We're bidding to build a small robotic lawn mower for one of the big garden-tool companies. They'd sell it under their own name to people with lawns of up to 500 m2, about 20,000 a year. Every winter they go through our costs line by line and ask for less, so aim for 170 euros a machine at our gate, battery included, and don't fill the parts list with specials.

It works alone inside a boundary wire and goes back to their existing charging station, which won't change. The station gives 21 V at up to 3 A through two contacts on top of the mower. They're 52 mm apart across the machine, with their middle 111 mm left of the centre line and 125 mm from the rear end, and their tops 231 mm above the ground. The rating plate is agreed too: 18 V, 90 W of motors, IPX5, because people hose these things down.

It should cut at least 160 mm wide. The owner sets the cutting height by hand, from 35 mm or lower to 50 mm or higher. It has to climb a 30 percent slope on grass. Keep it within 650 x 400 x 260 mm so it gets between the beds and under the shrubs, and under 10 kg so most people can carry it by one handle. The battery must come out without tools. And it has to pass EN 50636-2-107, the safety standard for robot mowers: anyone can stop it by hitting a stop button, and lifting it stops the blades.

---

**What 500 m2 and a 30 percent slope ask for**

I start with the slope, at the full 10 kg. The pull along it is 10 x 9.81 x 0.287 = 28 N, and I allow 9 N for rolling through grass. With two driven wheels of 100 mm radius that makes 37 / 2 x 0.1 = 1.9 Nm each. If one wheel does all the work in a turn it needs 3.7 Nm. A 20 W gearmotor at 150:1 gives 3 Nm rated, 4.5 Nm peak and 35 rpm, which is 22 m/min.

Two of these leave 50 W of the agreed 90 W for the cutter. At 3,200 rpm that is 50 / 335 = 0.15 Nm, and the tips of a 180 mm circle run at 30 m/s. I choose a disc with three swinging blades. A fixed bar would pass every stone's blow to the motor shaft, while a blade of under 3 g folds back.

Five 18650 cells give 18 V and 2 Ah. At my estimate of 1.5 A on average they last 80 minutes, in which the mower sweeps 22 x 0.18 x 80 = 317 m2. A pack of ten cells would run twice as long, but the station refills this one in about an hour, so the mower can sweep the lawn more than twice in a ten-hour day. The price aim settles it: the small pack.

**Room between the wheels**

Two rear wheels that drive and steer need no steering gear, and casters carry the nose. The gearmotors lie on one line and end 96 mm apart. The battery bay goes into that gap, with about 6 mm to spare on each side, and puts its weight over the driven wheels. A battery in the nose would take weight off them. The wheels are 304 mm apart, and their caps make the mower 360 mm wide.

The disc sits 203 mm ahead of the axle. Its blade circle stays 13 mm ahead of the tyres and 13 mm from the swivelling caster rollers.

Each gearmotor is bolted into a die-cast aluminium housing that also holds a 6001 bearing and a shaft seal. The wheel is dished over the housing, so its middle plane is only 13 mm outside the bearing's. Four M4 bolts at 39 mm radius take the peak torque with 4.5 / (4 x 0.039) = 29 N each. The wheel's plastic hub is worked harder: the axle's flats press on it with about 31 MPa at their edges. An endurance run with reversing torque must show whether it needs a metal insert.

For the casters I compare a fork with one bent 8 mm rod that is stem, arm and axle. The rod wins on price, and both sides use the same one.

**One sealed box, with a cutter that moves**

Sealing each board and motor by itself would cost more than one dry box. So a tub and a cover in PC-ABS close on a foam gasket, squeezed from 3.5 to 2.4 mm by 16 screws that stand outside it. The 32 screws that do pass the sealed wall each get a bonded seal. Four cable entries in the cover's roof have 16 mm split grommets, so a lead can be finished with its plug before it is fitted.

The height setting has to reach into this box. Lifting the whole body on its wheels would mean moving two gearmotors. A screw and nut would need many turns. I let the knob turn a cam with two ramps of four notches each: 45 degrees and 10 mm a step, from 30 to 60 mm. The cutter motor stands in a cup whose two fins rest in the notches under its own weight of about 10 N. A rubber bellows closes the cup against the tub. A sliding seal there would jam on dried grass.

Cup and guide tower both taper by 0.55 degrees. The play on the diameter is 0.8 mm at the lowest cut, with room for the nylon cup to swell, and 1.4 mm at the highest. Over 56 mm of guide that lets a blade tip move by 1.4 / 56 x 90 = 2.3 mm, which I accept.

**Stopping it**

A plunger hit at its corner can jam in its guide. The stop button is therefore a lever, hinged 70 mm behind the middle of its cap, which sinks 7 mm. A magnet on it works Hall switches through the closed cover. One switch tells the controller. The other sets a latch that shorts the windings of all three motors without the controller.

When the nose is lifted, each caster stem drops 6 mm and takes a magnet away from its sensor. A lift by one side drops only one stem, but as drawn the disc brakes only when both hang. Before release, the circuit must let either stem brake it. The wheels stay free, so a hollow in the lawn doesn't strand the mower: it drives out, and the controller arms the disc anew once both stems are up. In a mower turned over, the stems sink back by themselves. So once the inertial sensor has read a tilt well beyond any slope it may climb, only the start key may arm the disc. The electrics don't include this sensor or this lock yet.

A sprung outer shell would feel obstacles directly, but it costs mounts, sensors and a gap that clogs. At 170 euros I make the skirt rigid and read the wheel motors' current and an inertial sensor. The front cap blanks a seat for an optional ultrasonic sensor.

**Twenty thousand a year**

This volume pays for injection moulds, and moulding puts bosses, ribs and hooks into the large pieces. It asks for draft, even walls and rounded inside corners. Where mould halves shut on each other along an edge, the edge leans 4 degrees. The outer skin is ASA for the sun. Wheels are PP-GF30 with a TPE tread moulded on. Disc and motor cup are PA6-GF30. The motor housings are cast and then turned at their bearing and seal seats. The blades are stamped, hardened and ground.

I buy the motors, battery pack, bearings, seals and all screws but the blades'. There is also a rain sensor, a display with four keys and a USB socket.

**Putting it together, and opening it again**

The drives, battery bay, cam, cutter, bellows and main board go into the tub. Deck, bumper, shell and cover are built up as one top. Its leads have enough slack to be plugged in with the top 80 mm up; then it comes down on the gasket. Casters, skirt, shield, disc, battery, hatch and wheels follow. All cables come down on the main board from above, and the cutter's has a loop for its 30 mm of travel.

The owner opens the hatch with a quarter turn and pulls the battery out. Blades come off from below with a hex key. To reach the main board, a dealer first takes off the skirt, which is slower than I'd like.

**Against the brief**

- 500 m2: enough by calculation; the average current is to be tested, and how often a hollow stops the disc.
- Cutting width: met, 180 mm against 160. Cutting height: met, 30 to 60 mm against 35 to 50.
- 30 percent slope: torque met straight up, 1.9 Nm against 3. A turn on one wheel takes 3.7, within the peak of 4.5 but above the rating, so the motor's heating has to be worked out. Grip on wet grass is to be tested.
- Size: met, 562 x 360 x 231 mm over wheel caps, button and contacts, against 650 x 400 x 260.
- Mass: 9.0 kg estimated, to be weighed. The handle is to be tested with 300 N, three times the weight at 10 kg, as a jerk adds to it.
- 18 V and 90 W: met, 2 x 20 + 50 W of motor rating.
- IPX5: to be tested, first at the bellows and between the rim screws.
- Charging contacts: position met, 52 mm apart, their middle 111 mm left and 125 mm from the rear end, their tops at 231 mm. The charger's blocking diode may reach 115 C on a hot day, an estimate still to be tested.
- Battery without tools: met.
- Boundary wire: its sensor board sits between the casters. Keeping inside the wire and docking are to be tested.
- EN 50636-2-107: not met while a lift by the handle or by one side may leave the blades turning, or the controller may start them in a mower turned over; the rest is to be tested. The rigid skirt is the weak spot, since at peak torque the wheels can push with up to 2 x 4.5 / 0.1 = 90 N if they grip; the current at which the controller must stop them has to be worked out. A lift by the rear handle is another: the casters stay on the ground at first, so only the inertial sensor can report it. Before release, any lift of the rear must brake the disc through a sensor of its own. The drive wheels can't drop as the casters do, so what this sensor feels, and how it tells a lift from a bump, has to be worked out. The model doesn't have it. A lift by the bumper's edge must be tried too. The blades' stopping time comes next.
- 170 euros: not costed. The small pack, rigid skirt, bent rods, equal left and right drives and catalogue parts serve it.

design.py (build123d, millimetres) builds the pieces and their assembly, and ends with product, the parts list, where each made piece names the folder of its shop programs. Its other words: bodies: what moves as one, the first standing still; joins: how the copies of a body hold; joints: a tree, each at 0 in the pose drawn; stops: copies that meet at the end of a range; couples: gears, screws, belts and cables; followers: pushed along until they touch; rolls: how it runs on the floor; springs: their two ends; cables: drawn only; order: each copy with the way it comes from, and how far; show: about six seconds of the product at work; along: threaded on before the wire is fixed; slings: cloth or cord fast to two bodies; yearly: how many are made in a year; spec: the ratings, loads, sizes and flows of such a product; turn: leaves its place by turning; drives: what moves each axis; tools: tool points with their payload; unit: two parts of one bought reducer or screw. Part 1 of 4:

FILE: design.py
"""Robotic lawn mower for 500 m2: two drive wheels, two casters, one blade disc under a knob-set lift."""
import math
from functools import cache

from build123d import *

# x runs forward from the drive axle, y to the mower's left, z up from the lawn.
# Outlines are corners (x, y, radius); those named _HALF give the left side, from the rear to the nose.

DRAFT = 1
WALL = 3
FAR = 300  # cutters reach this far past the work
SHUT_OFF = 4  # the lean of an edge along which a mould's halves shut on each other
RIB_ROOT = 0.9  # radius at the root of a rib; where two walls meet, it is half the wall
SKIN_ROOT = 0.65  # behind a face that shows, a quarter of the wall, so that the face doesn't sink

# Thread-forming screws: pilot hole, boss, clearance hole
LARGE, MEDIUM, SMALL = (3.3, 8.4, 4.5), (2.75, 7.4, 3.9), (2.3, 6.2, 3.3)
BONDED_SEAL, BONDED_LIP = (5.4, 7, 1), (4.5, 0.15)  # under the head of each screw that passes the sealed wall

# Bumper skirt: rings from the lower edge to the ledge, each from the rear to the middle of the nose
SKIRT_TOP = 107
SKIRT_RINGS = [
    [(90, 174.5, 40), (165, 173.5, 40), (200, 173, 40), (358, 171.5, 40), (450, 102, 40), (456.5, 0, 40)],
    [(90, 172.5, 94), (165, 171.5, 94), (200, 168.5, 95), (354, 167, 95), (446, 99.5, 93), (453, 0, 93)],
    [(90, 170.5, SKIRT_TOP), (176, 170.5, SKIRT_TOP), (191, 159, SKIRT_TOP), (355, 156.5, SKIRT_TOP), (439.5, 95.5, SKIRT_TOP), (448, 0, SKIRT_TOP)],
]
SKIRT_CORNERS, SKIRT_CREASES = (6, 6, 12, 12), (2.5,)
SKIRT_EDGE = [(60, 55, 0), (101, 55, 0), (108, 49, 6), (362, 47, 10), (396, 75, 12), (438, 61, 25), (500, 61, 0)]  # lower edge, seen from the side
SKIRT_TAIL = [(101, 30, 0), (112, 94, 4), (128, 112, 0)]
SKIRT_BOX_X, SKIRT_BOX_Y = 162, 139  # the pocket ahead of each drive wheel
SKIRT_RIBS, SKIRT_EAR = (198, 226, 254, 282), 4
SKIRT_COVE = 1.6
BROW, BROW_DEPTH, BROW_RISE = [(6, 36, 0), (94, 36, 0), (94, 64, 0), (47, 77, 12), (6, 48, 0)], 7, 16  # the flare over each front arch: along the facet, and up
SKIRT_SCREWS = [(x, side * 131.5) for x in (172, 222, 292) for side in (1, -1)] + [(406.5, 0)]
COMB_SCREWS = [(x, side * y, 82) for x, y in ((352, 157.3), (440.5, 54.6)) for side in (1, -1)]
COMB_TEETH, COMB_PITCH, COMB_TIP, COMB_END = 14, 18.2, 46, 345
COMB_INSIDE, ROLLER_GAP = [(300, 160.5, 0), (359, 160.5, 10), (433, 102, 10)], 7  # the comb keeps this far from the swivelling rollers

# Orange shell: rings from the skirt to the deck
SHELL_WALL = 2.8
LEDGE_Z, LEDGE_X, LEDGE_FALL = 196.5, 120, 0.092  # the sloping ledge that carries the deck: its height at LEDGE_X
SHELL_RINGS = [
    [(60, 168.5, 100), (178, 169.5, 100), (190, 156, 100), (232, 155.5, 100), (355, 154, 100), (438, 94, 100), (446.5, 0, 100)],
    [(60, 167, 121), (168, 168, 121), (183, 154, 121), (229, 153.5, 121), (353, 152.5, 122), (436, 93, 120), (444.5, 0, 119)],
    [(60, 165, 146), (157, 166, 146), (175, 149.5, 146), (225, 149, 146), (334, 144.5, 143), (417, 88, 134.5), (426, 0, 134.5)],
    [(60, 161, 198), (140, 162, 190), (163, 141.5, 189), (218, 141, 187), (322, 139, 156.5), (405, 85, 154), (414, 0, 154)],
]
SHELL_TOP = [(60, 96), (128, 95), (170, 93.5), (252, 91), (292, 85), (357, 51), (361, 0)]
SHELL_CORNERS, SHELL_CREASES, SHELL_CROWNS = (3, 5, 5, 16, 11), (2.5, 1.5, 2.5), (0, 0, 0, 1.5)
WHEEL_ARCH = [(125, 90, 0), (123, 133, 12), (104, 151, 6), (81, 192, 0), (80, 215, 0)]
SHELL_HOOKS = [(246, 155, 0), (318, 154.2, 0), (396.3, 123.8, -36)]  # x and y of the wall's outside, and its angle
SHELL_NOSE, DECK_TAIL = 446.6, -106  # a small flat at each takes the gate
HOOK_WIDTH, HOOK_BARB = 12, 0.7
LENS_HALF, LENS_END = [(0, 135, 0), (90, 135, 60), (150, 145, 0), (150, 156, 0), (86, 152.5, 60), (0, 152.5, 0)], 332  # (y, z)
LENS_RIB = (345, 120, 139)  # x, inner edge and foot of the rib behind each end of the lens
FRONT_LAMP = (399, 148)  # x of its screws, z of its bosses

# Top deck: sections across it, each (y, z) from the wing to the middle
DECK_SECTIONS = {
    -120: [(180, 214), (100, 216.5), (30, 217.3), (18, 217.6), (0, 217.7)],
    -60: [(180, 217), (100, 220), (42, 221.2), (30, 222), (0, 222.3)],
    0: [(180, 215.5), (100, 219.5), (58, 220.3), (48, 222.3), (0, 223)],
    60: [(180, 200.5), (100, 213), (69, 216.5), (60, 220.3), (0, 221.3)],
    120: [(180, 186), (100, 201), (73, 208.5), (64, 213.5), (0, 215.5)],
    180: [(180, 175), (98, 194.5), (68, 201), (58, 207), (0, 209)],
    240: [(180, 168), (96, 189.5), (57, 196.3), (46, 201), (0, 202.5)],
    300: [(180, 160), (86, 184), (36, 190), (25, 191.7), (0, 192.2)],
    360: [(180, 152), (58, 178.5), (30, 180), (20, 180.3), (0, 180.5)],
    420: [(180, 142), (50, 166), (30, 167), (20, 167.3), (0, 167.5)],
}
DECK_HALF = [(-107, 0, 500), (-104, 68, 60), (-68, 160, 8), (82, 162, 4), (121, 98, 4), (276, 93, 120), (362, 54, 8), (365, 0, 400)]
DECK_SIDES = {  # its leaning sides run between these two outlines
    170: [(-117, 0, 500), (-113.5, 72, 60), (-74.5, 169, 10), (80, 167, 6), (122.5, 100, 4), (274.5, 95, 120), (363.5, 54.5, 8), (366.5, 0, 400)],
    228: [(-99.5, 0, 500), (-96.5, 68, 60), (-65, 156, 8), (82, 153.5, 5), (119.5, 94.5, 4), (266, 89.5, 120), (340.5, 55.5, 8), (343.5, 0, 400)],
}
DECK_EDGE = [(-130, 203, 0), (-104, 203, 0), (-68, 210, 10), (8, 209.5, 200), (52, 202, 80), (81, 184, 0), (90, 184, 0)]
DECK_HAUNCH = 1.2
DECK_GROOVE = [(35, 155, 0), (60, 124, 0), (98, 87, 0), (63, 126, 0)]
KNOB_PAD, KNOB_PAD_TOP = [(153, -47, 4), (252, -32, 6), (252, 32, 6), (153, 47, 4)], [(140, 212, 0), (260, 203.4, 0)]
TICK, POINTER, TICK_DEPTH = (33, 36.5, -0.5, 0.5), (11, 18, -0.5, 0.5), 0.4  # one tick for each cutting height
PANEL, PANEL_Z, WINDOW_INSET, WINDOW_T = (-8, 80, -46, 46, 14), 224.3, 1.8, 0.25
KEY_X, KEY_YS, KEY_D, LED_X, DISPLAY_AT = 12, (-27, -9, 9, 27), 15, 34, (30, 0, 209.2)
DISPLAY_SIZE, DISPLAY_HOLES, DISPLAY_SOCKET = (58, 70), [(x, y) for x in (-6, 24) for y in (-31, 31)], -2
DISPLAY_WELL, DISPLAY_GASKET, PLUG_WAY = (-2.5, 62.5, -37.5, 37.5, 6), (-2.5, 2.5), (12, 22, 4)  # the wall that seals the board onto the cover's roof
RAIN_PAD, RAIN_Z, RAIN_PINS = (6, 40, -113, -83, 7), 221, [(15, -92.5), (15, -103.5)]
RAIN_DRAIN = (19, 41, -98.8, -97.2)
CHARGE_AT, CHARGE_PAD, CHARGE_GAP, CHARGE_SCREWS = (19, 111, 220.5), (-19, 19, -35, 35, 5), 52, (-11, 11)
CONTACT = [(-3.15, -9.3, 1), (3.15, -9.3, 1), (3.15, 4.5, 0), (12, 4.5, 0.8), (12, 10.5, 2), (-12, 10.5, 2), (-12, 4.5, 0.8), (-3.15, 4.5, 0)]
CONTACT_T, CONTACT_EYES, CONTACT_EYE_D = 1.5, [(0, -6.1), (0, 2.5)], 1.7  # one eye takes the lead, one keys it in its holder
CONTACT_FIN = [(11, 2, 0), (15.4, 2, 0), (14, 8.5, 1.5), (11, 8.5, 0)]  # the holder's horn at each end of a blade
CONTACT_SEAT, TRAY, TRAY_Z, TRAY_WALL, TRAY_NOTCH = -8.4, (-14, 14, -31, 31, 4), (-11.9, -3.3), 2, (-10, 3)  # the cover under them
CAP_HALF = [(326, 39, 4), (341, 48, 4), (375, 40, 0)]
CAP_SCREWS = [(339, 24, 172), (339, -24, 172)]
EAR_SCREWS = [(x, side * y, z) for x, y, z in ((140, 79, 190), (225, 76, 182), (303, 62, 174)) for side in (1, -1)]  # cover, shell and deck
WING_SCREWS = [(x, side * 68, 203) for x in (-35, 60) for side in (1, -1)]  # cover and deck

# Stop button
STOP_X, STOP_SIZE, STOP_TOP, COLLAR_Z = 110.5, (39, 82), 231, 220
STOP_GAPS = [0.6, 1, 0.6, 0.5]  # to the deck: right, front, left, rear
STOP_PIVOT, STOP_SWING, TRUNNION_D, TRUNNION_END = (40, 215), 5.7, 5, 48  # a lever, whose cap sinks by 7 mm wherever it is hit
STOP_ARM_Y, STOP_ARM_T, STOP_ARM_DEPTH, STOP_RIBS = 41.7, 2.5, 11, (-22, 22)  # two ribs, and a cross between them that stiffens the cap against twisting
STOP_MAGNET = (2.5, 0, 191.6)  # it swings down over the sensor, which sees 5 mT at rest and 25 to 28 mT pressed
STOP_SPRING_Y, STOP_SPRING, STOP_PEG_D, STOP_PEG_TOP = 30, (12, 0.9, 44.5), 8.8, 203
STOP_PEG_GAP = 1.5  # between the pegs at the end of the stroke: room for the lever to twist when the cap is hit at one end

# Rear bumper, its handle and the rear light
BUMPER_TOP, BUMPER_FRONT, BUMPER_LEAN = 197.5, -68, 8
BUMPER_FACET = ((-69, 152), (-101, 68))
BUMPER_HALF = [(0, 150, 0), (92, 150, 8), (108, 141, 5), (113, 141, 4), (124, 177, 20), (136, BUMPER_TOP, 2)]  # (y, z); 9 mm clear of the tyres
HANDLE_HALF, HANDLE_END = [(0, 161, 0), (80, 161, 4), (59, 194.3, 3)], -80
HANDLE_LIP = (-97, -94, 183)  # the fingers hook behind it: its two faces and its lower edge
BUMPER_SCREWS = [(-61, side * y) for y in (40, 112) for side in (1, -1)]
HANDLE_STRUTS = (-52, -26, 26, 52)  # the deck bears on the handle between the LEDs
TRIM = [(10, -2, 2), (82, -2, 2), (66, -42, 3), (42, -42, 3), (29, -34, 3)]  # along the corner facet, and up it
TRIM_CELL = 9.5
TRIM_GATE, GATE_POCKET = (55, -5), (6, 0.8)  # the stub of the trim's gate lies in a pocket of the bumper
REAR_LAMP, REAR_LENS_HALF = (-87, 205), [(-104.5, 0, 500), (-101.5, 68, 60), (-74.7, 137, 4), (-40, 137, 0)]
LAMP_SIZE, LAMP_HOLES = (14, 126), (-55, 55)

# Chassis tub and its cover
TUB_HALF = [(-58, 103, 16), (78, 103, 20), (122, 123, 20), (348, 123, 22), (398, 90, 22)]
TUB_DRAFT, RIM_Z, RIM_REAR_Z, FLANGE, FLANGE_T = 0.75, 120, 150, 14, 4
TUB_WALL, TUB_CORNER = 3.5, 2  # the wall of tub and cover, and the radius in its corners
WELL_Z, FLOOR_Z = 46, 97  # undersides of the rear well and of the cutter bay
RAMP, CHEEK_Y, CHEEK_ANGLE = (58, 100), 55, 30  # the well's front wall, and the cheeks by which it wraps round the shield
RIM = [(-120, RIM_REAR_Z, 0), (100, RIM_REAR_Z, 12), (155, RIM_Z, 12), (480, RIM_Z, 0)]
GROOVE, GROOVE_DEPTH, GASKET_PROUD = (-3, 1), 2.4, 1.1  # closed-cell EPDM foam, soft enough for the rims to stay flat between their screws
HAUNCH, HAUNCH_T, RIM_PAD_D = 6.5, 6, 10.4  # carries the wall's thickness on under the groove, and out to each screw
RIM_SCREWS = [(x, side * y, RIM_REAR_Z if x < 100 else RIM_Z)
              for x, y in ((-66, 90), (-45, 111.5), (50, 111.5), (84.5, 115.5), (192, 131.5), (258, 131.5), (325, 131.5), (406.5, 55)) for side in (1, -1)]
ROOF_Z, WELL_FLOOR = 184, 3.2
ARCH_Y, ARCH_TOP = 116, [(-52, 214.5, 0), (12, 212, 150), (92, 198.5, 0)]  # the wall behind each drive wheel keeps its spray from under the deck
ARCH_NOTCH = (4.4, 33.6, 208.2, 220, 0.5)  # the contact cover fills it
COVER_RINGS = {
    156: [(-57.4, 102.4, 16), (78, 102.4, 20), (122, 121, 20), (322, 119, 22), (376, 82, 22)],
    166: [(-56, 98, 16), (76, 98, 20), (118, 108, 20), (272, 98, 22), (294, 68, 22)],
    ROOF_Z: [(-53, 84, 16), (72, 84, 20), (112, 70, 20), (243, 57, 22), (264, 34, 22)],
}
GROMMETS = {"rear lamp": (-30, -26), "front lamp": (152, -40), "charge": (10, 60), "rain": (10, -60)}
GROMMET_HOLE = 16  # the largest plug, JST VH 2, is 13.2 over its corners
TWINS, CABLE_D, LEAD_D, LEAD_GAP, VENT_AT = ("charge", "rain"), 3.8, 2, 3.4, (152, 40)  # two leads pass a twin grommet
VENT_SEAL, VENT_GROOVE = (8, 1.5), 1.2
BOARD_AT, BOARD_SIZE, BOARD_HOLES = (90, 0, 126), (104, 164), [(x, y) for x in (-40, 40) for y in (-72, 72)]
LID_AT, LID_SIZE, LID_SCREWS = (328, 0, FLOOR_Z), (72, 96), [(x, y) for x in (-30, 30) for y in (-42, 42)]
LID_OPENING, WIRE_BOARD_SIZE, WIRE_BOARD_HOLES, WIRE_BOARD_Z = (-23, 23, -35, 35, 8), (42, 62), (-18, 18), 8
LID_EAR = (9.6, 1.2)  # width and depth of the notch in which each screw's head lies
GASKET_T, GASKET_SEAT, LID_GASKET, BAY_GASKET = 2.5, 1.7, (-5, -2), (-2, 1)  # closed-cell EPDM foam, groove, and the insets of their edges
HALL_SIZE, HALL_SCREW, HALL_PEG = (-34, 7, -7, 7, 2), -18, -8
BOARD_T, HALL_SOCKET, LAMP_LEAD, WIRE_SOCKET, HALL_CABLE_D = 1.6, -29, (-3.5, -26), -14, 3.2
SOCKETS = {  # on the main board
    "left motor": (-44, 44), "right motor": (-44, -44), "cutter": (44, 4), "usb": (-46, -6), "display": (-46, 14), "battery": (2, 73), "charge": (-18, 73),
    "boundary": (46, 32), "left lift": (46, 52), "right lift": (46, -56), "front lamp": (29, -75), "stop": (16, -75), "rear lamp": (2, -75), "rain": (-14, -75),
}

# Battery bay and hatch: across, up and rearward from the middle of the tub's rear wall
BAY_X, BAY_Z = -58.5, 95
BAY_MOUTH, BAY_DEPTH, BAY_DRAFT, BATTERY_END = (-40, 40, -31, 19, 5), 110, 0.6, 0.5
BAY_BOLTS, BAY_SEAL = [(u, v) for u in (-52, 52) for v in (-26, 26)], (62, 38, 12)
BAY_CORNER, USB_V = 1.25, 28
HATCH, HATCH_PANEL, HATCH_EDGE, HATCH_FACE, HATCH_SWING = (70, 45, 15), (59, 33, 9), 6, 19, 143
HATCH_GASKET, HATCH_GASKET_T, HATCH_SEAT, HATCH_SQUEEZE = (-2.5, 1.5), 4, 17, 1.3  # the same foam: 50 N shuts the hatch
HINGE_U, HINGE_W, KNUCKLE, KNUCKLE_V = -75.5, 11, 10, (13.7, 25.7, 26, 38)
HINGE_PLATE, HINGE_BORE, HINGE_PIN, HINGE_HEAD = 3.7, 3.97, (4, 76), (6.5, 1.5)
LATCH_AT, LATCH_D, LATCH_SEAT, TONGUE_W = (40, -2), 36, 22.5, 7.3
LATCH_SEAL, GLAND_D, GLAND_FLOOR, LEAD_IN = (10, 2), 13.4, 18.6, (1.5, 18)  # the O-ring's seat; length and angle of its lead-ins, to ISO 3601-2

# Drive
WHEEL_R, WHEEL_Y, WHEEL_HALF, LUGS = 100, 152, 19, 22
TYRE_ROOT, WHEEL_RIM, CAP_Z = 88.5, 84.5, 16.5
CATCHES, CATCH_Z, RING_FOOT = 10, 11.4, 9
SCOOPS, SCOOP = 5, [(11, 15, 1), (18, 5, 1), (31, 8, 3), (60, 52, 1), (20, 77, 1), (18, 27, 3)]  # each scoop has a plane floor
DRIVE_Y, DRIVE_BOLTS = 103.5, [(u, v) for u in (-30, 30) for v in (-25, 25)]
DRIVE_FLANGE, DRIVE_BORE, MOTOR_GASKET = (-39, 39, -35, 35, 9), 56.4, (1.7, 4.7)  # the gasket runs outside the bolts
NUT_CHEEKS, BAY_CHEEKS = (-4.6, 4.6), (-4.8, 4.8)
GEAR_D, GEAR_FACE, GEAR_LENGTH, DRIVE_MOTOR_LENGTH, GEAR_SCREW_R, GEAR_RATIO = 42, 29.5, 42, 43, 21.5, 150
AXLE_D, AXLE_FLATS = 12, 9
BEARING_D, BEARING_SEAT, SEAL_D, SEAL_SEAT, HOUSING_END = 28, 39.5, 22, 47, 48.7  # 6001 bearing, 12 x 22 x 7 seal

# Casters
CASTER_X, CASTER_Y, TRAIL, ROLLER_R, ROLLER_HALF, CASTER_DROP = 343, 90, 26, 37, 28, 6
ROD_D, ROD_BEND, ROD_ARM_Z, ROD_LEG_Y, ROD_END_Y, ROD_TOP = 8, 10, 76, 47, -29.5, 132.5
ROLLER_HUB, HOLDER_Z, HOLDER_TOP, HOLDER_SCREW, CASTER_TOWER = 25, 99, 119, 18, 139.5
CASTER_RECESS = (-30, 27, -20, 20, 19.5)
BUSH_BORE, BUSH_SEAT, BUSH_CORE = 8.05, 10, 9.6  # pressed into its reamed H7 seat, the bush's bore is E10
PIN_D, THRUST_PIN_Z, CAP_PIN_Z, AXLE_PIN_Y = 2.5, 95.15, 129, 28.05

# Cutter and height adjuster, drawn at the highest cut
CUTTER_X, CUT_Z, CUT_STEP, CUT_STEPS, KNOB_STEP = 203, 60, 10, 4, 45
BLADE, BLADE_HOLE, BLADE_R, BLADES = (36, 18, 0.6), 10.5, 64, 3
BLADE_BEVEL, BLADE_EYE, BLADE_LAND = 18, 5.8, 0.05
BLADE_HEAD, BLADE_SHOULDER, BLADE_THREAD, BLADE_SOCKET = (8.4, 2), (5.5, 0.9), 5.5, (2.5, 1.5)
BLADE_RELIEF = (3.1, 0.9)
DISC_R, DISC_Z, DISC_DISH_Z, HUB_SCREW_R = 74, 61, 69, 16
DISC_MARKS, DISC_MARK_DEPTH = [[(50, 10, 0), (60, 10, 0), (53, 22, 0)], [(63, 12, 0), (69.5, 12, 0), (64, 30, 0), (59.5, 28, 0)]], 0.4  # sunk beside each blade
HUB_SEAT, HUB_BORE, HUB_FLAT = 72, 8.06, 3.03  # on the motor shaft's 8 mm end, which has a flat
CUTTER_SHAFT, SHAFT_SHOULDER = 10, HUB_SEAT + 6  # the screw clamps the hub against this shoulder, 31 mm2 all round
SHIELD_Z, SHIELD_RIM_Z, SHIELD_SCREW_R = 86.2, 55, 33
SHIELD_HALF = [(-96, 47, 30), (-45, 98, 40), (140, 98, 30)]
SHIELD_NOSE = [(-130, 130, 0), (66, 130, 0), (66, 68, 30), (87, 36, 30)]
CARRIER_Z, CARRIER_TOP, CARRIER_R, FIN_Z, MOTOR_SCREW_R = 87.2, 162, 38, 140, 19
CUTTER_MOTOR = (55, 56)
TOWER_TOP, CAM_R, CAM_TOP, POST_ANGLE, BOOT_SCREW_R = 153, (44, 48), 168.4, 22.5, 76
TOWER_PLAY = 0.8  # on the diameter at the lowest cut, with room for the carrier to swell
BELLOWS_WALL, BELLOWS_EDGES, BELLOWS_FOLDS, BELLOWS_BEADS, BEAD_HIGH = 1.1, (27, 82), (40.5, 66.5), (36, 71.5), 0.3
CLAMP_BORE = 70
KNOB_D, KNOB_Z, KNOB_TOP, KNOB_SEAT = 60, 205.3, 226, 205
KNOB_SCREW_Y, STEM_TOP, KNOB_COLLAR = 10.5, 198, (8.6, 11.8, 3)  # two collars on the stem take the knob's bosses


def tan(degrees):
    return math.tan(math.radians(degrees))


def polar(radius, degrees):
    return radius * math.cos(math.radians(degrees)), radius * math.sin(math.radians(degrees))


def both(half):
    """A whole outline, anticlockwise, from its left half."""
    return [(x, -y, r) for x, y, r in half if y] + [(x, y, r) for x, y, r in half[::-1]]


def upright(half):
    """A whole outline (y, z), from the half that rises on its +y side."""
    return [p for p in half if p[0]] + [(-y, z, r) for y, z, r in half[::-1] if y]


def oblong(x0, x1, y0, y1, r=0):
    return [(x0, y0, r), (x1, y0, r), (x1, y1, r), (x0, y1, r)]


def octagon(x, y, corner, r=6):
    return both([(-x, y - corner, r), (corner - x, y, r), (x - corner, y, r), (x, y - corner, r)])


def shifted(corners, dx, dy):
    return [(x + dx, y + dy, r) for x, y, r in corners]


def eased(corners, least):
    """The outline with no corner radius under the least."""
    return [(x, y, r and max(r, least)) for x, y, r in corners]


def offset_corners(corners, inset):
    """The outline moved inward, by one distance or by one for the edge that starts at each corner."""
    insets = inset if isinstance(inset, list) else [inset] * len(corners)
    points = [Vector(x, y) for x, y, _ in corners]
    hand = math.copysign(1, sum(a.cross(b).Z for a, b in zip(points, points[1:] + points[:1])))
    out = []
    for k, (point, corner) in enumerate(zip(points, corners)):
        come, go = (point - points[k - 1]).normalized(), (points[(k + 1) % len(points)] - point).normalized()
        turn = come.cross(go).Z * hand
        moved = point + (go * insets[k - 1] - come * insets[k]) / turn
        out.append((moved.X, moved.Y, corner[2] and max(corner[2] - math.copysign(1, turn) * insets[k], 0.4)))
    return out


def rounded(corners, z=0, inset=0):
    """The closed wire of an outline, with its corner radii."""
    corners = offset_corners(corners, inset) if inset else corners
    points = [Vector(x, y, z) for x, y, _ in corners]
    turns = []
    for k, (point, corner) in enumerate(zip(points, corners)):
        back, on = (points[k - 1] - point).normalized(), (points[(k + 1) % len(points)] - point).normalized()
        half = math.radians(back.get_angle(on)) / 2
        leg, rise = corner[2] / math.tan(half), corner[2] * (1 / math.sin(half) - 1)
        turns.append((point + back * leg, point + (back + on).normalized() * rise, point + on * leg, corner[2]))
    edges = []
    for (start, middle, end, radius), following in zip(turns, turns[1:] + turns[:1]):
        edges += [Edge.make_three_point_arc(start, middle, end)] if radius else []
        edges.append(Edge.make_line(end, following[0]))
    return Wire(edges)


def prism(corners, z0, z1, inset=0, draft=DRAFT):
    """An outline drawn from z0 to z1, narrowing by the draft on its way."""
    if not draft:
        return Solid.extrude(Face(rounded(corners, z0, inset)), (0, 0, z1 - z0))
    return Solid.make_loft([rounded(corners, z0, inset), rounded(corners, z1, inset + abs(z1 - z0) * tan(draft))], ruled=True)


def frame(corners, z0, z1, outside, inside, draft=0):
    """A wall that follows an outline between two insets."""
    past = math.copysign(1, z1 - z0)
    return prism(corners, z0, z1, outside, draft) - prism(corners, z0 - past, z1 + past, inside + tan(draft), -draft)


def across(corners, inset=0):
    """A side view (x, z), drawn right across the mower."""
    return Plane.XZ * prism(corners, -FAR, FAR, inset, 0)


def under(line, rise=0):
    """All that lies under a line of the side view."""
    return across(shifted(line, 0, rise) + [(line[-1][0], -FAR, 0), (line[0][0], -FAR, 0)])


def turned(*profile):
    """A profile (radius, z), revolved."""
    return Solid.revolve(Face(Wire.make_polygon([(r, 0, z) for r, z in profile])), 360, Axis.Z)


def post(x, y, z0, z1, d, draft=0):
    """A round boss or hole from z0 to z1, narrowing by the draft on its way."""
    return Pos(x, y) * turned((0, z0), (d / 2, z0), (d / 2 - abs(z1 - z0) * tan(draft), z1), (0, z1))


def boss(x, y, tip, root, screw):
    """A screw boss that widens from its tip to its root."""
    return post(x, y, tip, root, screw[1], -0.6)


def pilot(x, y, mouth, end, screw):
    """A cored pilot hole with its lead-in."""
    r, lead = screw[0] / 2, math.copysign(0.5, end - mouth)
    return Pos(x, y) * turned((0, mouth), (r + 0.5, mouth), (r + 0.05, mouth + lead), (r + 0.05 - abs(end - mouth) * tan(0.55), end), (0, end))


def rib(a, b, root, tip, thick=2, ends=0):
    """A straight rib between two points of the plan; ends is the radius of its corners."""
    run = Vector(b) - Vector(a)
    return Location(a, math.degrees(math.atan2(run.Y, run.X))) * prism(oblong(0, run.length, -thick / 2, thick / 2, ends), root, tip, draft=0.55)


def pair(shape):
    """A feature and its mirror image on the other side of the mower."""
    return [shape, shape.mirror(Plane.XZ)]


def sharp_edges(shape, sense=1):
    """The sharp ridges of a solid, or with sense -1 its hollows. Those across the tip of a rib are left out."""
    sides = {}
    for face in shape.faces():
        for edge in face.edges():
            sides.setdefault(edge, []).append(face.normal_at(edge @ 0.5))
    return ShapeList(edge for edge, normals in sides.items() if edge.length > 4 and sense * normals[0].cross(normals[-1]).dot(edge % 0.5) > 0.45)


def inside_corners(shape, room=None):
    """The sharp hollows of a solid: all, or those in a room."""
    return sharp_edges(shape, -1).filter_by(lambda edge: room is None or room.solid().is_inside(edge @ 0.5))


def roots(builder):
    """The sharp hollows that the last feature has left."""
    new = set(builder.edges(Select.NEW))
    return inside_corners(builder.part).filter_by(lambda edge: edge in new)


def faired(half, spans):
    """A line through the corners of a half ring and their mirror images: softened at each, bowed across the middle."""
    *side, middle = half
    poles = [side[0]] + [p for a, b in zip(side, side[1:]) for p in ((a + b) / 2, b)]
    poles += [middle * 2 - Vector(side[-1].X, 0, side[-1].Z)] + [Vector(p.X, -p.Y, p.Z) for p in poles[::-1]]
    knots = [sum(spans[:k]) for k in range(len(spans) + 1)]
    return Edge.make_bspline(poles, [0, 0, *knots, knots[-1], knots[-1]], 2)


def ring_spans(rings, corners):
    """How much of a ring each straight and each corner takes."""
    runs = [sum((ring[k + 1] - ring[k]).length for ring in rings) / len(rings) for k in range(len(rings[0]) - 1)]
    spans = [s for run, before, r in zip(runs, (0, *corners), corners) for s in (max(run - before - r, 2), 2 * r)]
    return spans + [2 * (runs[-1] - corners[-1])] + spans[::-1]


def inward(rings, wall):
    """The rings of the room inside a faceted skin."""
    def facet(i, j):
        return (rings[i + 1][j + 1] - rings[i][j]).cross(rings[i][j + 1] - rings[i + 1][j]).normalized()

    out = []
    for i, ring in enumerate(rings):
        out.append([])
        for j, point in enumerate(ring):
            facets = [facet(a, b) for a in (i - 1, i) for b in (j - 1, j) if 0 <= a < len(rings) - 1 and 0 <= b < len(ring) - 1]
            facets += [Vector(0, 0, 1)] * len(facets) * (i == len(rings) - 1)
            way = sum(facets, Vector())
            way = Vector(way.X, way.Y * (point.Y > 0), way.Z).normalized()
            moved = point - way * (wall * len(facets) / sum(way.dot(n) for n in facets))
            out[-1].append(Vector(moved.X, moved.Y, point.Z - 1) if i == 0 else moved)
    return out


def skin(rings, spans, creases, crowns):
    """A solid through rings that lie one above the other: crowned facets between them, and a blend along each."""
    def towards(ring, other, distance):
        return [p + (q - p).normalized() * distance for p, q in zip(ring, other)]

    def wire(ring):
        line = faired(ring, spans)
        return Wire([line, Edge.make_line(line @ 1, line @ 0)])

    faces, low = [], rings[0]
    for k, crown in enumerate(crowns, 1):
        top = k > len(creases)
        high = rings[k] if top else towards(rings[k], rings[k - 1], creases[k - 1])
        belly = [[(p + q) / 2 + Vector(0, 0, crown) for p, q in zip(low, high)]] if crown else []
        faces += Shell.make_loft([wire(ring) for ring in (low, *belly, high)], ruled=not crown).faces()
        if not top:
            low = towards(rings[k], rings[k + 1], creases[k - 1])
            faces += Shell.make_loft([wire(high), wire([(p + q) / 4 + c / 2 for p, q, c in zip(high, low, rings[k])]), wire(low)]).faces()
    return Solid(Shell(faces + [Face(wire(rings[0])), Face(wire(high if top else low))])).fix()


# ---------------------------------------------------------------- the skin

def ledge_z(x):
    return LEDGE_Z - LEDGE_FALL * (x - LEDGE_X)


def under_ledge(rise=0):
    return under([(x, ledge_z(x), 0) for x in (-150, 480)], rise)


def brow(wall):
    """The flare over the left front arch; it fades into the skirt's facet."""
    a, b = (Vector(x, y) for x, y, _ in SKIRT_RINGS[0][3:5])
    along = (b - a).normalized()
    face, root = rounded(BROW, wall - 0.3), rounded(BROW, wall + BROW_DEPTH, [-1, -BROW_RISE, -BROW_RISE, -BROW_RISE, -3])
    return Plane(a, along, (along.Y, -along.X, -tan(0.7))) * Solid.make_loft([face, root], ruled=True)


@cache
def skirt_form(wall=0):
    rings = [[Vector(p) for p in ring] for ring in SKIRT_RINGS]
    spans, creases = ring_spans(rings, SKIRT_CORNERS), SKIRT_CREASES
    if wall:
        rings = inward(rings, wall)
        rings[-1] = [Vector(p.X, p.Y, SKIRT_TOP - wall) for p in rings[-1]]
        rings.append([Vector(0.9 * p.X + 15, 0.8 * p.Y, p.Z) for p in rings[-1]])  # the wall turns into the ledge through a cove
        creases += (SKIRT_COVE,)
    return skin(rings, spans, creases, (0, 0)) + pair(brow(wall)) - across(shifted(SKIRT_TAIL, wall * 1.1, 0) + [(0, 112, 0), (0, 30, 0)])


@cache
def shell_form(wall=0):
    rings = [[Vector(p) for p in ring] for ring in SHELL_RINGS] + [[Vector(x, y, ledge_z(x) + 2.5) for x, y in SHELL_TOP]]
    spans = ring_spans(rings, SHELL_CORNERS)
    if wall:
        rings = inward(rings, wall)
        rings[-1] = [Vector(p.X, p.Y, ledge_z(p.X) + 2.5 - wall) for p in rings[-1]]
    return skin(rings, spans, SHELL_CREASES, SHELL_CROWNS)


def wheel_arch():
    return across(WHEEL_ARCH + [(0, 215, 0), (0, 90, 0)])


def lens_window(gap=0):
    return Plane.YZ * prism(upright(LENS_HALF), LENS_END + gap, 480, gap + 0.6, -0.6)


def deck_edge():
    """The deck's lower edge, seen from the side."""
    return DECK_EDGE + [(x, ledge_z(x), 0) for x in (LEDGE_X, 480)]


@cache
def deck_crown():
    rings = [[Vector(x, 190, 120)] + [Vector(x, y, z) for y, z in section] for x, section in DECK_SECTIONS.items()]
    spans = ring_spans(rings, (3, 22, 3, 3))
    lines = [faired(ring, spans) for ring in rings]
    return Solid.make_loft([Wire([line, Edge.make_line(line @ 1, line @ 0)]) for line in lines])


def deck_outlines(wall):
    return [rounded(eased(both(half), wall + 1.5), z, wall) for z, half in DECK_SIDES.items()]


def deck_sides(wall):
    return Solid.make_loft(deck_outlines(wall), ruled=True)


def deck_haunch():
    """The inside of the deck's sides, which turn into the crown through a bevel."""
    def eaves(drop, inset):
        return (Pos(0, 0, -drop) * deck_crown() & deck_sides(inset)).faces().sort_by(Axis.Z)[-1].outer_wire()

    inset = WALL + 1.5 * DECK_HAUNCH
    return Solid.make_loft([deck_outlines(WALL)[0], eaves(WALL + DECK_HAUNCH, WALL), eaves(WALL - DECK_HAUNCH / 2, inset), deck_outlines(inset)[1]], ruled=True)


def stop_plan():
    return oblong(STOP_X - STOP_SIZE[0] / 2, STOP_X + STOP_SIZE[0] / 2, -STOP_SIZE[1] / 2, STOP_SIZE[1] / 2, 6)


@cache
def deck_form(wall=0):
    """The deck with its pads and wells, or the room under it."""
    charge_x, charge_y, charge_z = CHARGE_AT
    with BuildPart() as form:
        add(Pos(0, 0, -wall) * deck_crown())
        add(prism(oblong(*PANEL), PANEL_Z - wall, 200, wall, -8))
        add(prism(stop_plan(), COLLAR_Z - wall, 200, wall - 6, -8))
        add(prism(KNOB_PAD, 190, 216, wall * 1.05 - 5, 20) & under(KNOB_PAD_TOP, -wall))
        add(prism(oblong(*RAIN_PAD), RAIN_Z - wall, 205, wall, -12))
        add(prism(shifted(oblong(*CHARGE_PAD), charge_x, charge_y), charge_z - wall, 204, wall, -15))
        add(deck_haunch() if wall == WALL else deck_sides(wall), mode=Mode.INTERSECT)
        wells = [post(CUTTER_X, 0, KNOB_SEAT - wall, 225, KNOB_D + 3 + 2 * wall, -3)]
        wells += [prism(oblong(10, 20, -108, -88, 4), RAIN_Z - 3 - wall, 225, -wall * 0.7, -3)]
        wells += [post(charge_x, charge_y + y, charge_z - 6 + wall * (CONTACT_SEAT + 6) / WALL, 225, 7.4 + 1.6 * wall, -2) for y in CHARGE_SCREWS]
        add(wells, mode=Mode.SUBTRACT)
    return form.part


def at_hooks(shape):
    """A feature at each of the shell's hooks; its y points out of the wall."""
    return [copy for x, y, angle in SHELL_HOOKS for copy in pair(Location((x, y), angle) * shape)]


def skirt_room(plan, rounded_to=0):
    """The part of the room in the skirt that lies over a plan; its corners are rounded as far forward as rounded_to."""
    with BuildPart() as room:
        add(skirt_form(WALL) & prism(plan, SKIRT_TOP, 42, draft=-0.55))
        if rounded_to:
            fillet(sharp_edges(room.part).filter_by_position(Axis.X, 0, rounded_to).filter_by_position(Axis.Z, 43, SKIRT_TOP), 1.2)
    return room.part


def make_skirt():
    """The bumper round the nose and flanks; it hangs from the tub's flange and takes the shell's hooks."""
    ledge, half = SKIRT_TOP - WALL, WALL / 2
    with BuildPart() as skirt:
        add(skirt_form())
        add(pair(skirt_room(oblong(90, SKIRT_BOX_X - half, SKIRT_BOX_Y + half, 190), SKIRT_BOX_X)), mode=Mode.SUBTRACT)
        add(skirt_room(oblong(SKIRT_BOX_X + half, 470, -190, 190), SKIRT_BOX_X + WALL), mode=Mode.SUBTRACT)
        add(skirt_room(oblong(90, SKIRT_BOX_X + WALL, half - SKIRT_BOX_Y, SKIRT_BOX_Y - half)), mode=Mode.SUBTRACT)
        with BuildPart(mode=Mode.PRIVATE) as ribs:
            add([r for x in SKIRT_RIBS for r in pair(rib((x, 161), (x, 180), SKIRT_TOP, 52, 2.2))])
            add([boss(x, y, z, SKIRT_TOP, MEDIUM) for x, y, z in COMB_SCREWS])
            add(skirt_form(WALL / 2), mode=Mode.INTERSECT)
        add(ribs.part)
        with BuildPart(mode=Mode.SUBTRACT):  # the opening round the tub, less an ear at each screw
            add(prism(both([(60, SKIRT_BOX_Y - 1.6, 0), (354, SKIRT_BOX_Y - 1.6, 30), (412.5, 98, 30)]), 30, 110, draft=0))
            add([prism(oblong(x - 6.5, x + 6.5, y - 6.5, y + 6.5, 5), ledge, 111, draft=0) for x, y in SKIRT_SCREWS], mode=Mode.SUBTRACT)
            add([prism(oblong(x - 6.5, x + 6.5, y, y * 1.1), ledge, 111, draft=0) if y else prism(oblong(x, x + 12, -6.5, 6.5), ledge, 111, draft=0)
                 for x, y in SKIRT_SCREWS], mode=Mode.SUBTRACT)
        add([post(x, y, ledge + 0.5, SKIRT_TOP - SKIRT_EAR, 11, 5) for x, y in SKIRT_SCREWS])
        add(under(SKIRT_EDGE), mode=Mode.SUBTRACT)
        add(at_hooks(prism(oblong(-HOOK_WIDTH / 2 - 0.5, HOOK_WIDTH / 2 + 0.5, -4.2, 0.3), 103, 108, draft=0)), mode=Mode.SUBTRACT)
        add([post(x, y, 100, 110, LARGE[2]) for x, y in SKIRT_SCREWS], mode=Mode.SUBTRACT)
        add(Compound([pilot(x, y, z, SKIRT_TOP, MEDIUM) for x, y, z in COMB_SCREWS]) & skirt_form(WALL * 0.7), mode=Mode.SUBTRACT)
    return skirt.part


def comb_plan():
    return [(COMB_END, -170.8, 3), (358, -170.7, 12), (449, -101.3, 12), (455.5, 0, 500), (449, 101.3, 12), (358, 170.7, 12), (COMB_END, 170.8, 3)]


def comb_front(y):
    """How far forward the comb's strip reaches at y."""
    *_, (x0, y0, _), (x1, y1, _), (x2, y2, _), _ = comb_plan()
    return x0 + (x1 - x0) * abs(y) / y1 if abs(y) < y1 else x1 + (x2 - x1) * (abs(y) - y1) / (y2 - y1)


def comb_seat(x, y, z, wall=0):
    """The cup that reaches up to a boss of the skirt, or the screw's room in it."""
    return post(x, y, z - wall, 40, 11.4 - 1.6 * wall, -1)


def roller_room():
    """What the two casters sweep as they swivel, and the gap round it."""
    return [post(x, y, ROLLER_R, 2 * ROLLER_R + 2, 2 * (TRAIL + ROLLER_R + ROLLER_GAP), 3) for x, y in caster_stations()]


def make_comb():
    """Lines the skirt's front edge and stands the grass up."""
    with BuildPart() as comb:
        add(prism(comb_plan(), 40, 80, draft=0))
        add(prism(both(COMB_INSIDE), 30, 90, draft=0), mode=Mode.SUBTRACT)
        add(under(SKIRT_EDGE), mode=Mode.INTERSECT)
        add(under(SKIRT_EDGE, -3), mode=Mode.SUBTRACT)
        for k in range(COMB_TEETH // 2):
            y = (k + 0.5) * COMB_PITCH
            front = comb_front(y + 2) - 2
            back = front - (17 if y < 110 else 14)  # the outermost teeth clear the swivelling rollers
            root, tip = oblong(back, front, y - 2.1, y + 2.1, 1), oblong(back + 1, front - 3, y - 1.7, y + 1.7, 1)
            add(pair((Solid.make_loft([rounded(root, 72 if y > 100 else 62), rounded(tip, COMB_TIP)], ruled=True) & under(SKIRT_EDGE, -1.5))))
        add([comb_seat(*at) - [under(SKIRT_EDGE, -1.5), *roller_room()] for at in COMB_SCREWS])
        add([comb_seat(*at, 2.5) for at in COMB_SCREWS] + [post(x, y, z - 3, z + 1, MEDIUM[2]) for x, y, z in COMB_SCREWS], mode=Mode.SUBTRACT)
    return comb.part


def shell_tab():
    """Where the wall runs on through the skirt's ledge."""
    return prism(oblong(-HOOK_WIDTH / 2, HOOK_WIDTH / 2, -8, 8), SKIRT_TOP + 1, 95)


def shell_barb():
    catch = SKIRT_TOP - WALL - 0.1
    side = [(-1, 100.4, 0), (0.1, 100.4, 0), (HOOK_BARB + 0.3, catch - 0.7, 0), (HOOK_BARB + 0.3, catch, 0), (-1, catch, 0)]
    return Plane.YZ * prism(side, 1 - HOOK_WIDTH / 2, HOOK_WIDTH / 2 - 1, draft=0)


def shell_ears():
    return [(x, y, z, LARGE) for x, y, z in EAR_SCREWS] + [(x, y, z, SMALL) for x, y, z in CAP_SCREWS]


def shell_opening():
    return prism(both([(40, 84, 0), (270, 80, 100), (336, 46, 10), (346, 0, 100)]), 150, 230, draft=0)


def lens_ribs():
    x, y, foot = LENS_RIB
    ribs = Compound(pair(rib((x, y), (x, 150), 170, foot))) & shell_form(SHELL_WALL / 2)
    return ribs - (lens_window(-0.1) - shell_form(SHELL_WALL))


def make_shell():
    """The faceted hood: it hooks into the skirt and is clamped between deck and cover."""
    lamp_x, lamp_z = FRONT_LAMP
    with BuildPart() as shell:
        add(shell_form())
        add(shell_form(SHELL_WALL), mode=Mode.SUBTRACT)
        add([lens_window(), prism(oblong(SHELL_NOSE, 460, -FAR, FAR), SKIRT_TOP - 1, 115, draft=-0.55)], mode=Mode.SUBTRACT)
        add((prism(both([(112, 99, 0), (276, 94.5, 120), (362.5, 55, 8), (366, 0, 400)]), 160, 210, draft=0) & under_ledge()) - under_ledge(-2.5))
        add(prism(both(DECK_HALF), 160, 230, -0.4, 0) - (under_ledge() & prism(oblong(LEDGE_X + 2, 400, -99, 99), 150, 230, draft=0)), mode=Mode.SUBTRACT)
        add([shell_opening(), wheel_arch(), under([(0, SKIRT_TOP, 0), (480, SKIRT_TOP, 0)]) - at_hooks(shell_tab())], mode=Mode.SUBTRACT)
        add([post(x, y, z - 2.5, 200, screw[1] + 5.6, -1) & under_ledge(-0.3) for x, y, z, screw in shell_ears()])
        add([post(x, y, z, 205, screw[1] + 0.8, -1) for x, y, z, screw in shell_ears()], mode=Mode.SUBTRACT)
        add([post(x, y, z - 3, z + 1, screw[2]) for x, y, z, screw in shell_ears()], mode=Mode.SUBTRACT)
        add(lens_ribs())
        add(at_hooks(shell_barb()))
        add([boss(lamp_x, y, lamp_z, 170, SMALL) & shell_form(SHELL_WALL / 2) for y in LAMP_HOLES])
        add([pilot(lamp_x, y, lamp_z, lamp_z + 7, SMALL) for y in LAMP_HOLES], mode=Mode.SUBTRACT)
    return shell.part


def make_front_lens():
    """Bonded into the shell's window: the sealant fills the 0.2 mm joint all round."""
    lamp_x, lamp_z = FRONT_LAMP
    with BuildPart() as lens:
        add(lens_window(0.2))
        add(shell_form(), mode=Mode.INTERSECT)
        add(shell_form(SHELL_WALL), mode=Mode.SUBTRACT)
        for y in LAMP_HOLES:  # a forked ear under each boss of the shell
            add(Plane.YZ * prism(oblong(y - 6, y + 6, lamp_z - 2, lamp_z), lamp_x + 4, lamp_x - 4, -0.04, 0.55))
            add((Plane.YZ * prism(oblong(y - 6, y + 6, lamp_z - 2, lamp_z), lamp_x + 4, 425, -0.04, -0.55)) & shell_form(SHELL_WALL / 2))
            add(prism([(lamp_x - 6, y - 2, 0), (lamp_x + 1.7, y - 1.7, 1.6), (lamp_x + 1.7, y + 1.7, 1.6), (lamp_x - 6, y + 2, 0)], 140,
                      155, draft=0), mode=Mode.SUBTRACT)
    return lens.part


@cache
def deck_skin():
    with BuildPart() as deck:
        add(deck_form())
        add([deck_form(WALL), under(deck_edge())], mode=Mode.SUBTRACT)
    return deck.part


def cap_outline(gap=0):
    return prism(both(CAP_HALF), 160, 200, gap - 0.35)


def deck_bosses():
    """x, y, the foot and the screw of each boss under the deck."""
    board_x, board_y, board_z = DISPLAY_AT
    bosses = [(x, y, z, LARGE) for x, y, z in EAR_SCREWS + WING_SCREWS]
    bosses += [(x, y, BUMPER_TOP + 2 * (abs(y) > 100), LARGE) for x, y in BUMPER_SCREWS]
    bosses += [(REAR_LAMP[0], y, REAR_LAMP[1], SMALL) for y in LAMP_HOLES]
    return bosses + [(board_x + x, board_y + y, board_z + BOARD_T, SMALL) for x, y in DISPLAY_HOLES]


def hung_bosses(bosses):
    """Bosses that hang from the deck, and their holes, cored to just under its skin."""
    bodies = Compound([boss(x, y, z, 230, screw) for x, y, z, screw in bosses]) & deck_form(WALL / 2)
    holes = Compound([pilot(x, y, z, 230, screw) for x, y, z, screw in bosses]) & deck_form(WALL * 0.7)
    return bodies, holes


def trunnion_fork():
    """The left bearing of the stop lever; a post of the cover shuts it."""
    (x, z), r, y = STOP_PIVOT, TRUNNION_D / 2 + 0.15, STOP_ARM_Y + 2.9
    slot = across([(x - r - 0.1, z - 7, 0), (x + r + 0.1, z - 7, 0), (x + r, z + r, r - 0.05), (x - r, z + r, r - 0.05)])
    return (rib((x - 8, y), (x + 8, y), PANEL_Z, z - 5, 2.8) & deck_form(WALL / 2)) - slot

def display_well():
    """The wall round the display board, rounded into the panel's underside."""
    plan, panel = oblong(*DISPLAY_WELL), PANEL_Z - WALL
    with BuildPart() as well:
        add([frame(plan, panel + 0.5, ROOF_Z + HATCH_GASKET_T - HATCH_SQUEEZE, -1.6, 1.6, 0.55), prism(plan, panel, panel + 1, -4, 0)])
        fillet(inside_corners(well.part), 1.2)
    return well.part


def make_deck():
    """The top, with the wings over the wheels and the seats of panel, button, knob, rain sensor and contacts."""
    charge_x, charge_y, charge_z = CHARGE_AT
    with BuildPart() as deck:
        add(deck_skin())
        add([cap_outline(-0.25), prism(oblong(-120, DECK_TAIL, -FAR, FAR), DECK_EDGE[0][1] - 1, 210, draft=-0.55)], mode=Mode.SUBTRACT)
        add(Compound(pair(prism(DECK_GROOVE, 190, 225, draft=0))) - Pos(0, 0, -1) * deck_crown(), mode=Mode.SUBTRACT)
        add([Location((CUTTER_X, 0), k * KNOB_STEP) * prism(oblong(*TICK), 200, 215, draft=0) - under(KNOB_PAD_TOP, -TICK_DEPTH)
             for k in range(CUT_STEPS)], mode=Mode.SUBTRACT)
        bodies, holes = hung_bosses(deck_bosses())
        add(bodies)
        fillet(roots(deck), RIB_ROOT)
        add(holes, mode=Mode.SUBTRACT)
        add([rib((-98.8, y), (-94.4, y), 217.2, BUMPER_TOP) for y in HANDLE_STRUTS])
        add(rib((10, -98), (20, -98), RAIN_Z - 3.5, RAIN_Z - 0.9, 1.6))
        add([display_well(), *pair(trunnion_fork())])
        openings = [prism(stop_plan(), 210, 225, [-gap for gap in STOP_GAPS], 0), post(CUTTER_X, 0, 195, 210, 41)]
        openings += [prism(oblong(*PANEL), PANEL_Z - WINDOW_T, 226, WINDOW_INSET - 0.3, 0), prism(oblong(*RAIN_DRAIN), RAIN_Z - 0.8, RAIN_Z + 1, draft=-3)]
        openings += [post(KEY_X, y, 218, 226, KEY_D) for y in KEY_YS] + [post(LED_X, y, 218, 226, 3) for y in KEY_YS]
        openings += [post(x, y, 212, 219, 3.2) for x, y in RAIN_PINS] + [post(charge_x, charge_y + y, 210, 216, SMALL[2]) for y in CHARGE_SCREWS]
        openings += [prism(shifted(oblong(-4, 4, -1.5, 1.5, 1), charge_x, charge_y + y), 214, 222, draft=0) for y in (-CHARGE_GAP / 2, CHARGE_GAP / 2)]
        add(openings, mode=Mode.SUBTRACT)
    return deck.part


def make_front_cap():
    """Blanks the seat of the optional ultrasonic sensor."""
    with BuildPart() as cap:
        add(deck_skin())
        add(cap_outline(0.25), mode=Mode.INTERSECT)
        bodies, holes = hung_bosses([(x, y, z, SMALL) for x, y, z in CAP_SCREWS])
        add(bodies)
        add([*holes.solids(), prism(oblong(320, 328, -7, 7, 1), 170, 195, draft=0)], mode=Mode.SUBTRACT)
    return cap.part


def make_display_window():
    with BuildPart() as window:
        add(prism(oblong(*PANEL), 0, WINDOW_T, WINDOW_INSET, 0))
    return window.part


def button_form(wall=0):
    return prism(shifted(stop_plan(), -STOP_X, 0), COLLAR_Z - 5 - wall, STOP_TOP - wall, wall - 0.1, 2)


def make_stop_button():
    """A cap on two arms. Its stem carries a magnet down to the sensor under the cover."""
    flange, roof, (stem_x, _, stem_z) = COLLAR_Z - WALL, STOP_TOP - 2.5, STOP_MAGNET
    pivot_x, pivot_z = STOP_PIVOT[0] - STOP_X, STOP_PIVOT[1]
    pivot, keel, half = Pos(pivot_x, 0, pivot_z), pivot_z - STOP_ARM_DEPTH, STOP_SIZE[1] / 2
    pressed = pivot * Rot(0, -STOP_SWING, 0)  # the cover as the pressed lever sees it
    arm_side = [(pivot_x - 4, pivot_z - 4, 2), (-25, keel, 30), (0, keel, 10), (13, pivot_z - 2, 0), (13, pivot_z, 0), (pivot_x - 4.1, pivot_z, 0)]
    with BuildPart() as button:
        add(button_form())
        fillet(button.edges().group_by(Axis.Z)[-1], 2)
        add(prism(shifted(stop_plan(), -STOP_X, 0), pivot_z, flange, -2))
        add(button_form(2.5), mode=Mode.SUBTRACT)
        fillet(inside_corners(button.part).group_by(Axis.Z)[-1], 1.25)

        # The pegs guide the springs; the stem ends the stroke, flat on the cover's roof
        for y in (-STOP_SPRING_Y, STOP_SPRING_Y):
            add(post(0, y, roof + 0.5, STOP_PEG_TOP, STOP_PEG_D, 0.6))
            add(post(0, y, STOP_PEG_TOP, roof, 5, 0.6), mode=Mode.SUBTRACT)
        add(pressed * prism(oblong(50, 90, -half, half), STOP_PEG_TOP + STOP_PEG_GAP - pivot_z, -30, draft=0), mode=Mode.SUBTRACT)
        add([rib((-18.5, y0), (18.5, y1), roof + 0.3, flange + 1, 1.6) & button_form(1.25) for y0 in STOP_RIBS for y1 in STOP_RIBS])
        add(post(stem_x, 0, stem_z - 1, roof + 0.5, 9, -0.55))
        add([post(stem_x, 0, stem_z - 1, stem_z + 3, 6.05), post(stem_x, 0, stem_z + 2, roof, 5.2, 0.55)], mode=Mode.SUBTRACT)
        add(pressed * prism(oblong(50, 90, -half, half), ROOF_Z - pivot_z, -40, draft=0), mode=Mode.SUBTRACT)
        add(pair(rib((pivot_x - 6, STOP_ARM_Y), (15, STOP_ARM_Y), pivot_z, keel - 1, STOP_ARM_T) & across(arm_side)))
        add(pair(pivot * Rot(-90, 0, 0) * post(0, 0, STOP_ARM_Y - STOP_ARM_T / 2, TRUNNION_END, TRUNNION_D)))
    return button.part


def make_display_gasket():
    with BuildPart() as gasket:
        add(frame(oblong(*DISPLAY_WELL), 0, HATCH_GASKET_T, *DISPLAY_GASKET))
    return gasket.part


def knob_form(wall=0):
    grip = Solid.make_loft([rounded(oblong(-27, 27, -8.5, 8.5, 4), 208 - wall, wall),
                            rounded(oblong(-21, 21, -6, 6, max(3, wall + 0.9)), KNOB_TOP - wall, wall)], ruled=True)
    return turned((0, KNOB_Z - wall), (KNOB_D / 2 - wall, KNOB_Z - wall), (KNOB_D / 2 - 0.3 - wall, 210.5 - wall * 0.5),
                  (KNOB_D / 2 - 2.5 - wall * 0.5, 212.5 - wall), (0, 214 - wall)) + grip


def make_knob():
    with BuildPart() as knob:
        add(knob_form())
        fillet(knob.edges().group_by(Axis.Z)[-1], 1.5)
        add(knob_form(2.4), mode=Mode.SUBTRACT)
        fillet(inside_corners(knob.part).group_by(Axis.Z)[-1], SKIN_ROOT)
        add(prism(oblong(*POINTER), KNOB_TOP - TICK_DEPTH, KNOB_TOP + 1, draft=0), mode=Mode.SUBTRACT)
        for y in (-KNOB_SCREW_Y, KNOB_SCREW_Y):  # ribs brace the bosses against the hand's torque
            add([boss(0, y, STEM_TOP, 212.3, LARGE), rib((-12, y), (12, y), 212.2, STEM_TOP + KNOB_COLLAR[2] + 0.3)])
            fillet(inside_corners(knob.part, prism(oblong(-13, 13, y - 5, y + 5), STEM_TOP, 212)), SKIN_ROOT)
            add(pilot(0, y, STEM_TOP, 211.3, LARGE), mode=Mode.SUBTRACT)
    return knob.part


def make_charging_blade():
    with BuildPart() as blade:
        with BuildSketch():
            add(Face(rounded(CONTACT)))
            with Locations(CONTACT_EYES):
                Circle(CONTACT_EYE_D / 2, mode=Mode.SUBTRACT)
        extrude(amount=CONTACT_T)
    return blade.part


def contact_places():
    return [Pos(0, (side * CHARGE_GAP + CONTACT_T) / 2) * Rot(90, 0, 0) for side in (1, -1)]


def make_contact_holder():
    """Moulded round the two charging blades."""
    blades = [place * make_charging_blade() for place in contact_places()]
    with BuildPart() as holder:
        add(prism(oblong(-16, 16, -32, 32, 3), 0, 2.5, draft=8))
        for y in (-CHARGE_GAP / 2, CHARGE_GAP / 2):
            add(Solid.make_loft([rounded(oblong(-15, 15, y - 4, y + 4, 1.5), 2), rounded(oblong(-13.5, 13.5, y - 2, y + 2, 1), 6)], ruled=True))
            fin = rib((10, y), (16, y), 2, 9, 3.4) & across(CONTACT_FIN)
            add([fin, fin.mirror(Plane.YZ)])
            add([prism(oblong(x - 3.5, x + 3.5, y - 1.5, y + 1.5, 1), -1, 2.5, draft=3) for x in (-8.5, 8.5)], mode=Mode.SUBTRACT)
        add([boss(0, y, -6, 1, SMALL) for y in CHARGE_SCREWS])
        add(blades + [pilot(0, y, -6, 1.4, SMALL) for y in CHARGE_SCREWS], mode=Mode.SUBTRACT)
    return holder.part


def tray_notch():
    return prism(oblong(*TRAY_NOTCH, TRAY[2] - 1, TRAY[2] + 4), TRAY_Z[0] + TRAY_WALL, TRAY_Z[1], draft=-SHUT_OFF)


def make_contact_cover():
    """Shuts the blades' tails and their leads off from the wheel arch. Its notch, behind the arch's wall, lets the leads out and drains it."""
    (bottom, top), plan = TRAY_Z, oblong(*TRAY)
    floor = bottom + TRAY_WALL
    with BuildPart() as cover:
        add(prism(plan, top, bottom))
        fillet(cover.edges().group_by(Axis.Z)[0], 1.5 * TRAY_WALL)
        add(prism(plan, top, floor, TRAY_WALL), mode=Mode.SUBTRACT)
        fillet(inside_corners(cover.part), TRAY_WALL / 2)
        add(tray_notch(), mode=Mode.SUBTRACT)
        add([post(0, y, floor, CONTACT_SEAT, SMALL[1] + 1, DRAFT) for y in CHARGE_SCREWS])
        add([post(0, y, bottom, CONTACT_SEAT, SMALL[2], -0.6) for y in CHARGE_SCREWS], mode=Mode.SUBTRACT)
    return cover.part


def facet_plane(inset=0):
    """The rear bumper's left corner facet: x runs along it toward the middle, z out of it."""
    a, b = (Vector(x, y, BUMPER_TOP) for x, y in BUMPER_FACET)
    along = (b - a).normalized()
    out = Vector(along.Y, -along.X, -tan(BUMPER_LEAN)).normalized()
    return Plane(a - out * inset, along, out)


def bumper_block(outline, wall):
    """An outline drawn rearward to the bumper's nose and corner facets."""
    with BuildPart() as block:
        add(Plane.YZ * prism(outline, BUMPER_FRONT + wall, -110, wall - wall * tan(DRAFT)))
        add(pair(facet_plane(wall) * prism(oblong(-FAR, FAR, -FAR, FAR), 0, 60, draft=0)), mode=Mode.SUBTRACT)
        nose = BUMPER_FACET[1][0] - 1 + wall
        add(across([(nose - 10 * tan(BUMPER_LEAN), BUMPER_TOP + 10, 0), (nose + 70 * tan(BUMPER_LEAN), BUMPER_TOP - 70, 0), (-130, 120, 0),
                    (-130, 210, 0)]), mode=Mode.SUBTRACT)
    return block.part


@cache
def bumper_form(wall=0):
    with BuildPart() as recessed:
        add(bumper_block(oblong(-145, 145, 135, 206), wall))
        add(Plane.YZ * prism(upright(HANDLE_HALF), HANDLE_END + wall, -112, 0.5 - wall * 1.2, -DRAFT), mode=Mode.SUBTRACT)
        if wall:
            fillet(sharp_edges(recessed.part).filter_by(lambda edge: edge in recessed.edges(Select.NEW)), SKIN_ROOT)
    with BuildPart() as form:
        add(bumper_block(eased(upright(BUMPER_HALF), wall + 1.2), wall))
        if wall:
            fillet(sharp_edges(form.part).filter_by_position(Axis.X, -FAR, BUMPER_FRONT), SKIN_ROOT)
        add(recessed.part, mode=Mode.INTERSECT)
    return form.part


def cover_room():
    return prism(both(TUB_HALF), 130, 169, -FLANGE - 3.8, 0)


def trim_plan():
    return [(u + 11, v, r) for u, v, r in TRIM]


def finger_room():
    """The handle's recess runs on behind its lip, and opens toward the chassis."""
    return Plane.YZ * prism(upright(HANDLE_HALF), sum(HANDLE_LIP[:2]) / 2, BUMPER_FRONT, 0.2, -0.55)


def make_rear_bumper():
    """Its recess is the carrying handle."""
    outside, inside, edge = HANDLE_LIP
    root = HANDLE_HALF[-1][1] - 0.1
    lip = across([(outside, edge, 1.3), (inside, edge, 1.3), (inside, root, 1.2), (inside + 3, root + 0.4, 0),
                  (inside + 3, BUMPER_TOP, 0), (outside, BUMPER_TOP, 0)])
    with BuildPart() as bumper:
        add(bumper_form())
        add([bumper_form(2.5), cover_room(), finger_room()], mode=Mode.SUBTRACT)
        add(lip & (Plane.YZ * prism(upright(HANDLE_HALF), inside + 4, outside - 1, -1, 0)))
        add([Plane.YZ * prism(oblong(y - 8, y + 8, BUMPER_TOP - 2.6, BUMPER_TOP), BUMPER_FRONT, x + 6, -0.02, 0.55) for x, y in BUMPER_SCREWS])
        add([post(x, y, 190, 200, LARGE[2]) for x, y in BUMPER_SCREWS], mode=Mode.SUBTRACT)
        add(pair(facet_plane() * post(*TRIM_GATE, 0.1, -GATE_POCKET[1], GATE_POCKET[0], 35)), mode=Mode.SUBTRACT)
    return bumper.part


def honeycomb(side):
    """A corner trim, lying flat; side is 1 for the left one."""
    plan = [(u * side, v, r) for u, v, r in trim_plan()]
    row = TRIM_CELL * math.sqrt(3) / 2
    cells = [(side * (32 + i * row), -12 - (j + i % 2 / 2 - 0.5) * TRIM_CELL) for i in range(7) for j in range(4)]
    with BuildPart() as trim:
        add(prism(plan, 0, 3.4, draft=12))
        add(prism(plan, 4, 2.8, 3.6, 20), mode=Mode.SUBTRACT)
        with BuildPart(mode=Mode.SUBTRACT):
            with BuildSketch(Plane.XY.offset(1.3)):
                with Locations(cells):
                    RegularPolygon(TRIM_CELL * 0.42, 6)
                add(Face(rounded(plan, 0, 5.5)), mode=Mode.INTERSECT)
            extrude(amount=2)
    return trim.part


def make_left_trim():
    return honeycomb(1)


def make_right_trim():
    return honeycomb(-1)


def make_rear_lens():
    plan = both(REAR_LENS_HALF)
    with BuildPart() as lens:
        add(frame(plan, BUMPER_TOP, 212, 0, 2.5, DRAFT))
        add(under(deck_edge(), -0.3), mode=Mode.INTERSECT)
        add(prism(oblong(-62, 0, -FAR, FAR), 190, 220, draft=0), mode=Mode.SUBTRACT)
        for x, y in BUMPER_SCREWS[2:]:
            add(prism(oblong(-100, x + 7, y - 8, y + 8, 5), BUMPER_TOP, BUMPER_TOP + 2, draft=0) & prism(plan, 190, 205, 1, 0))
            add(post(x, y, 190, 205, LARGE[2]), mode=Mode.SUBTRACT)
    return lens.part
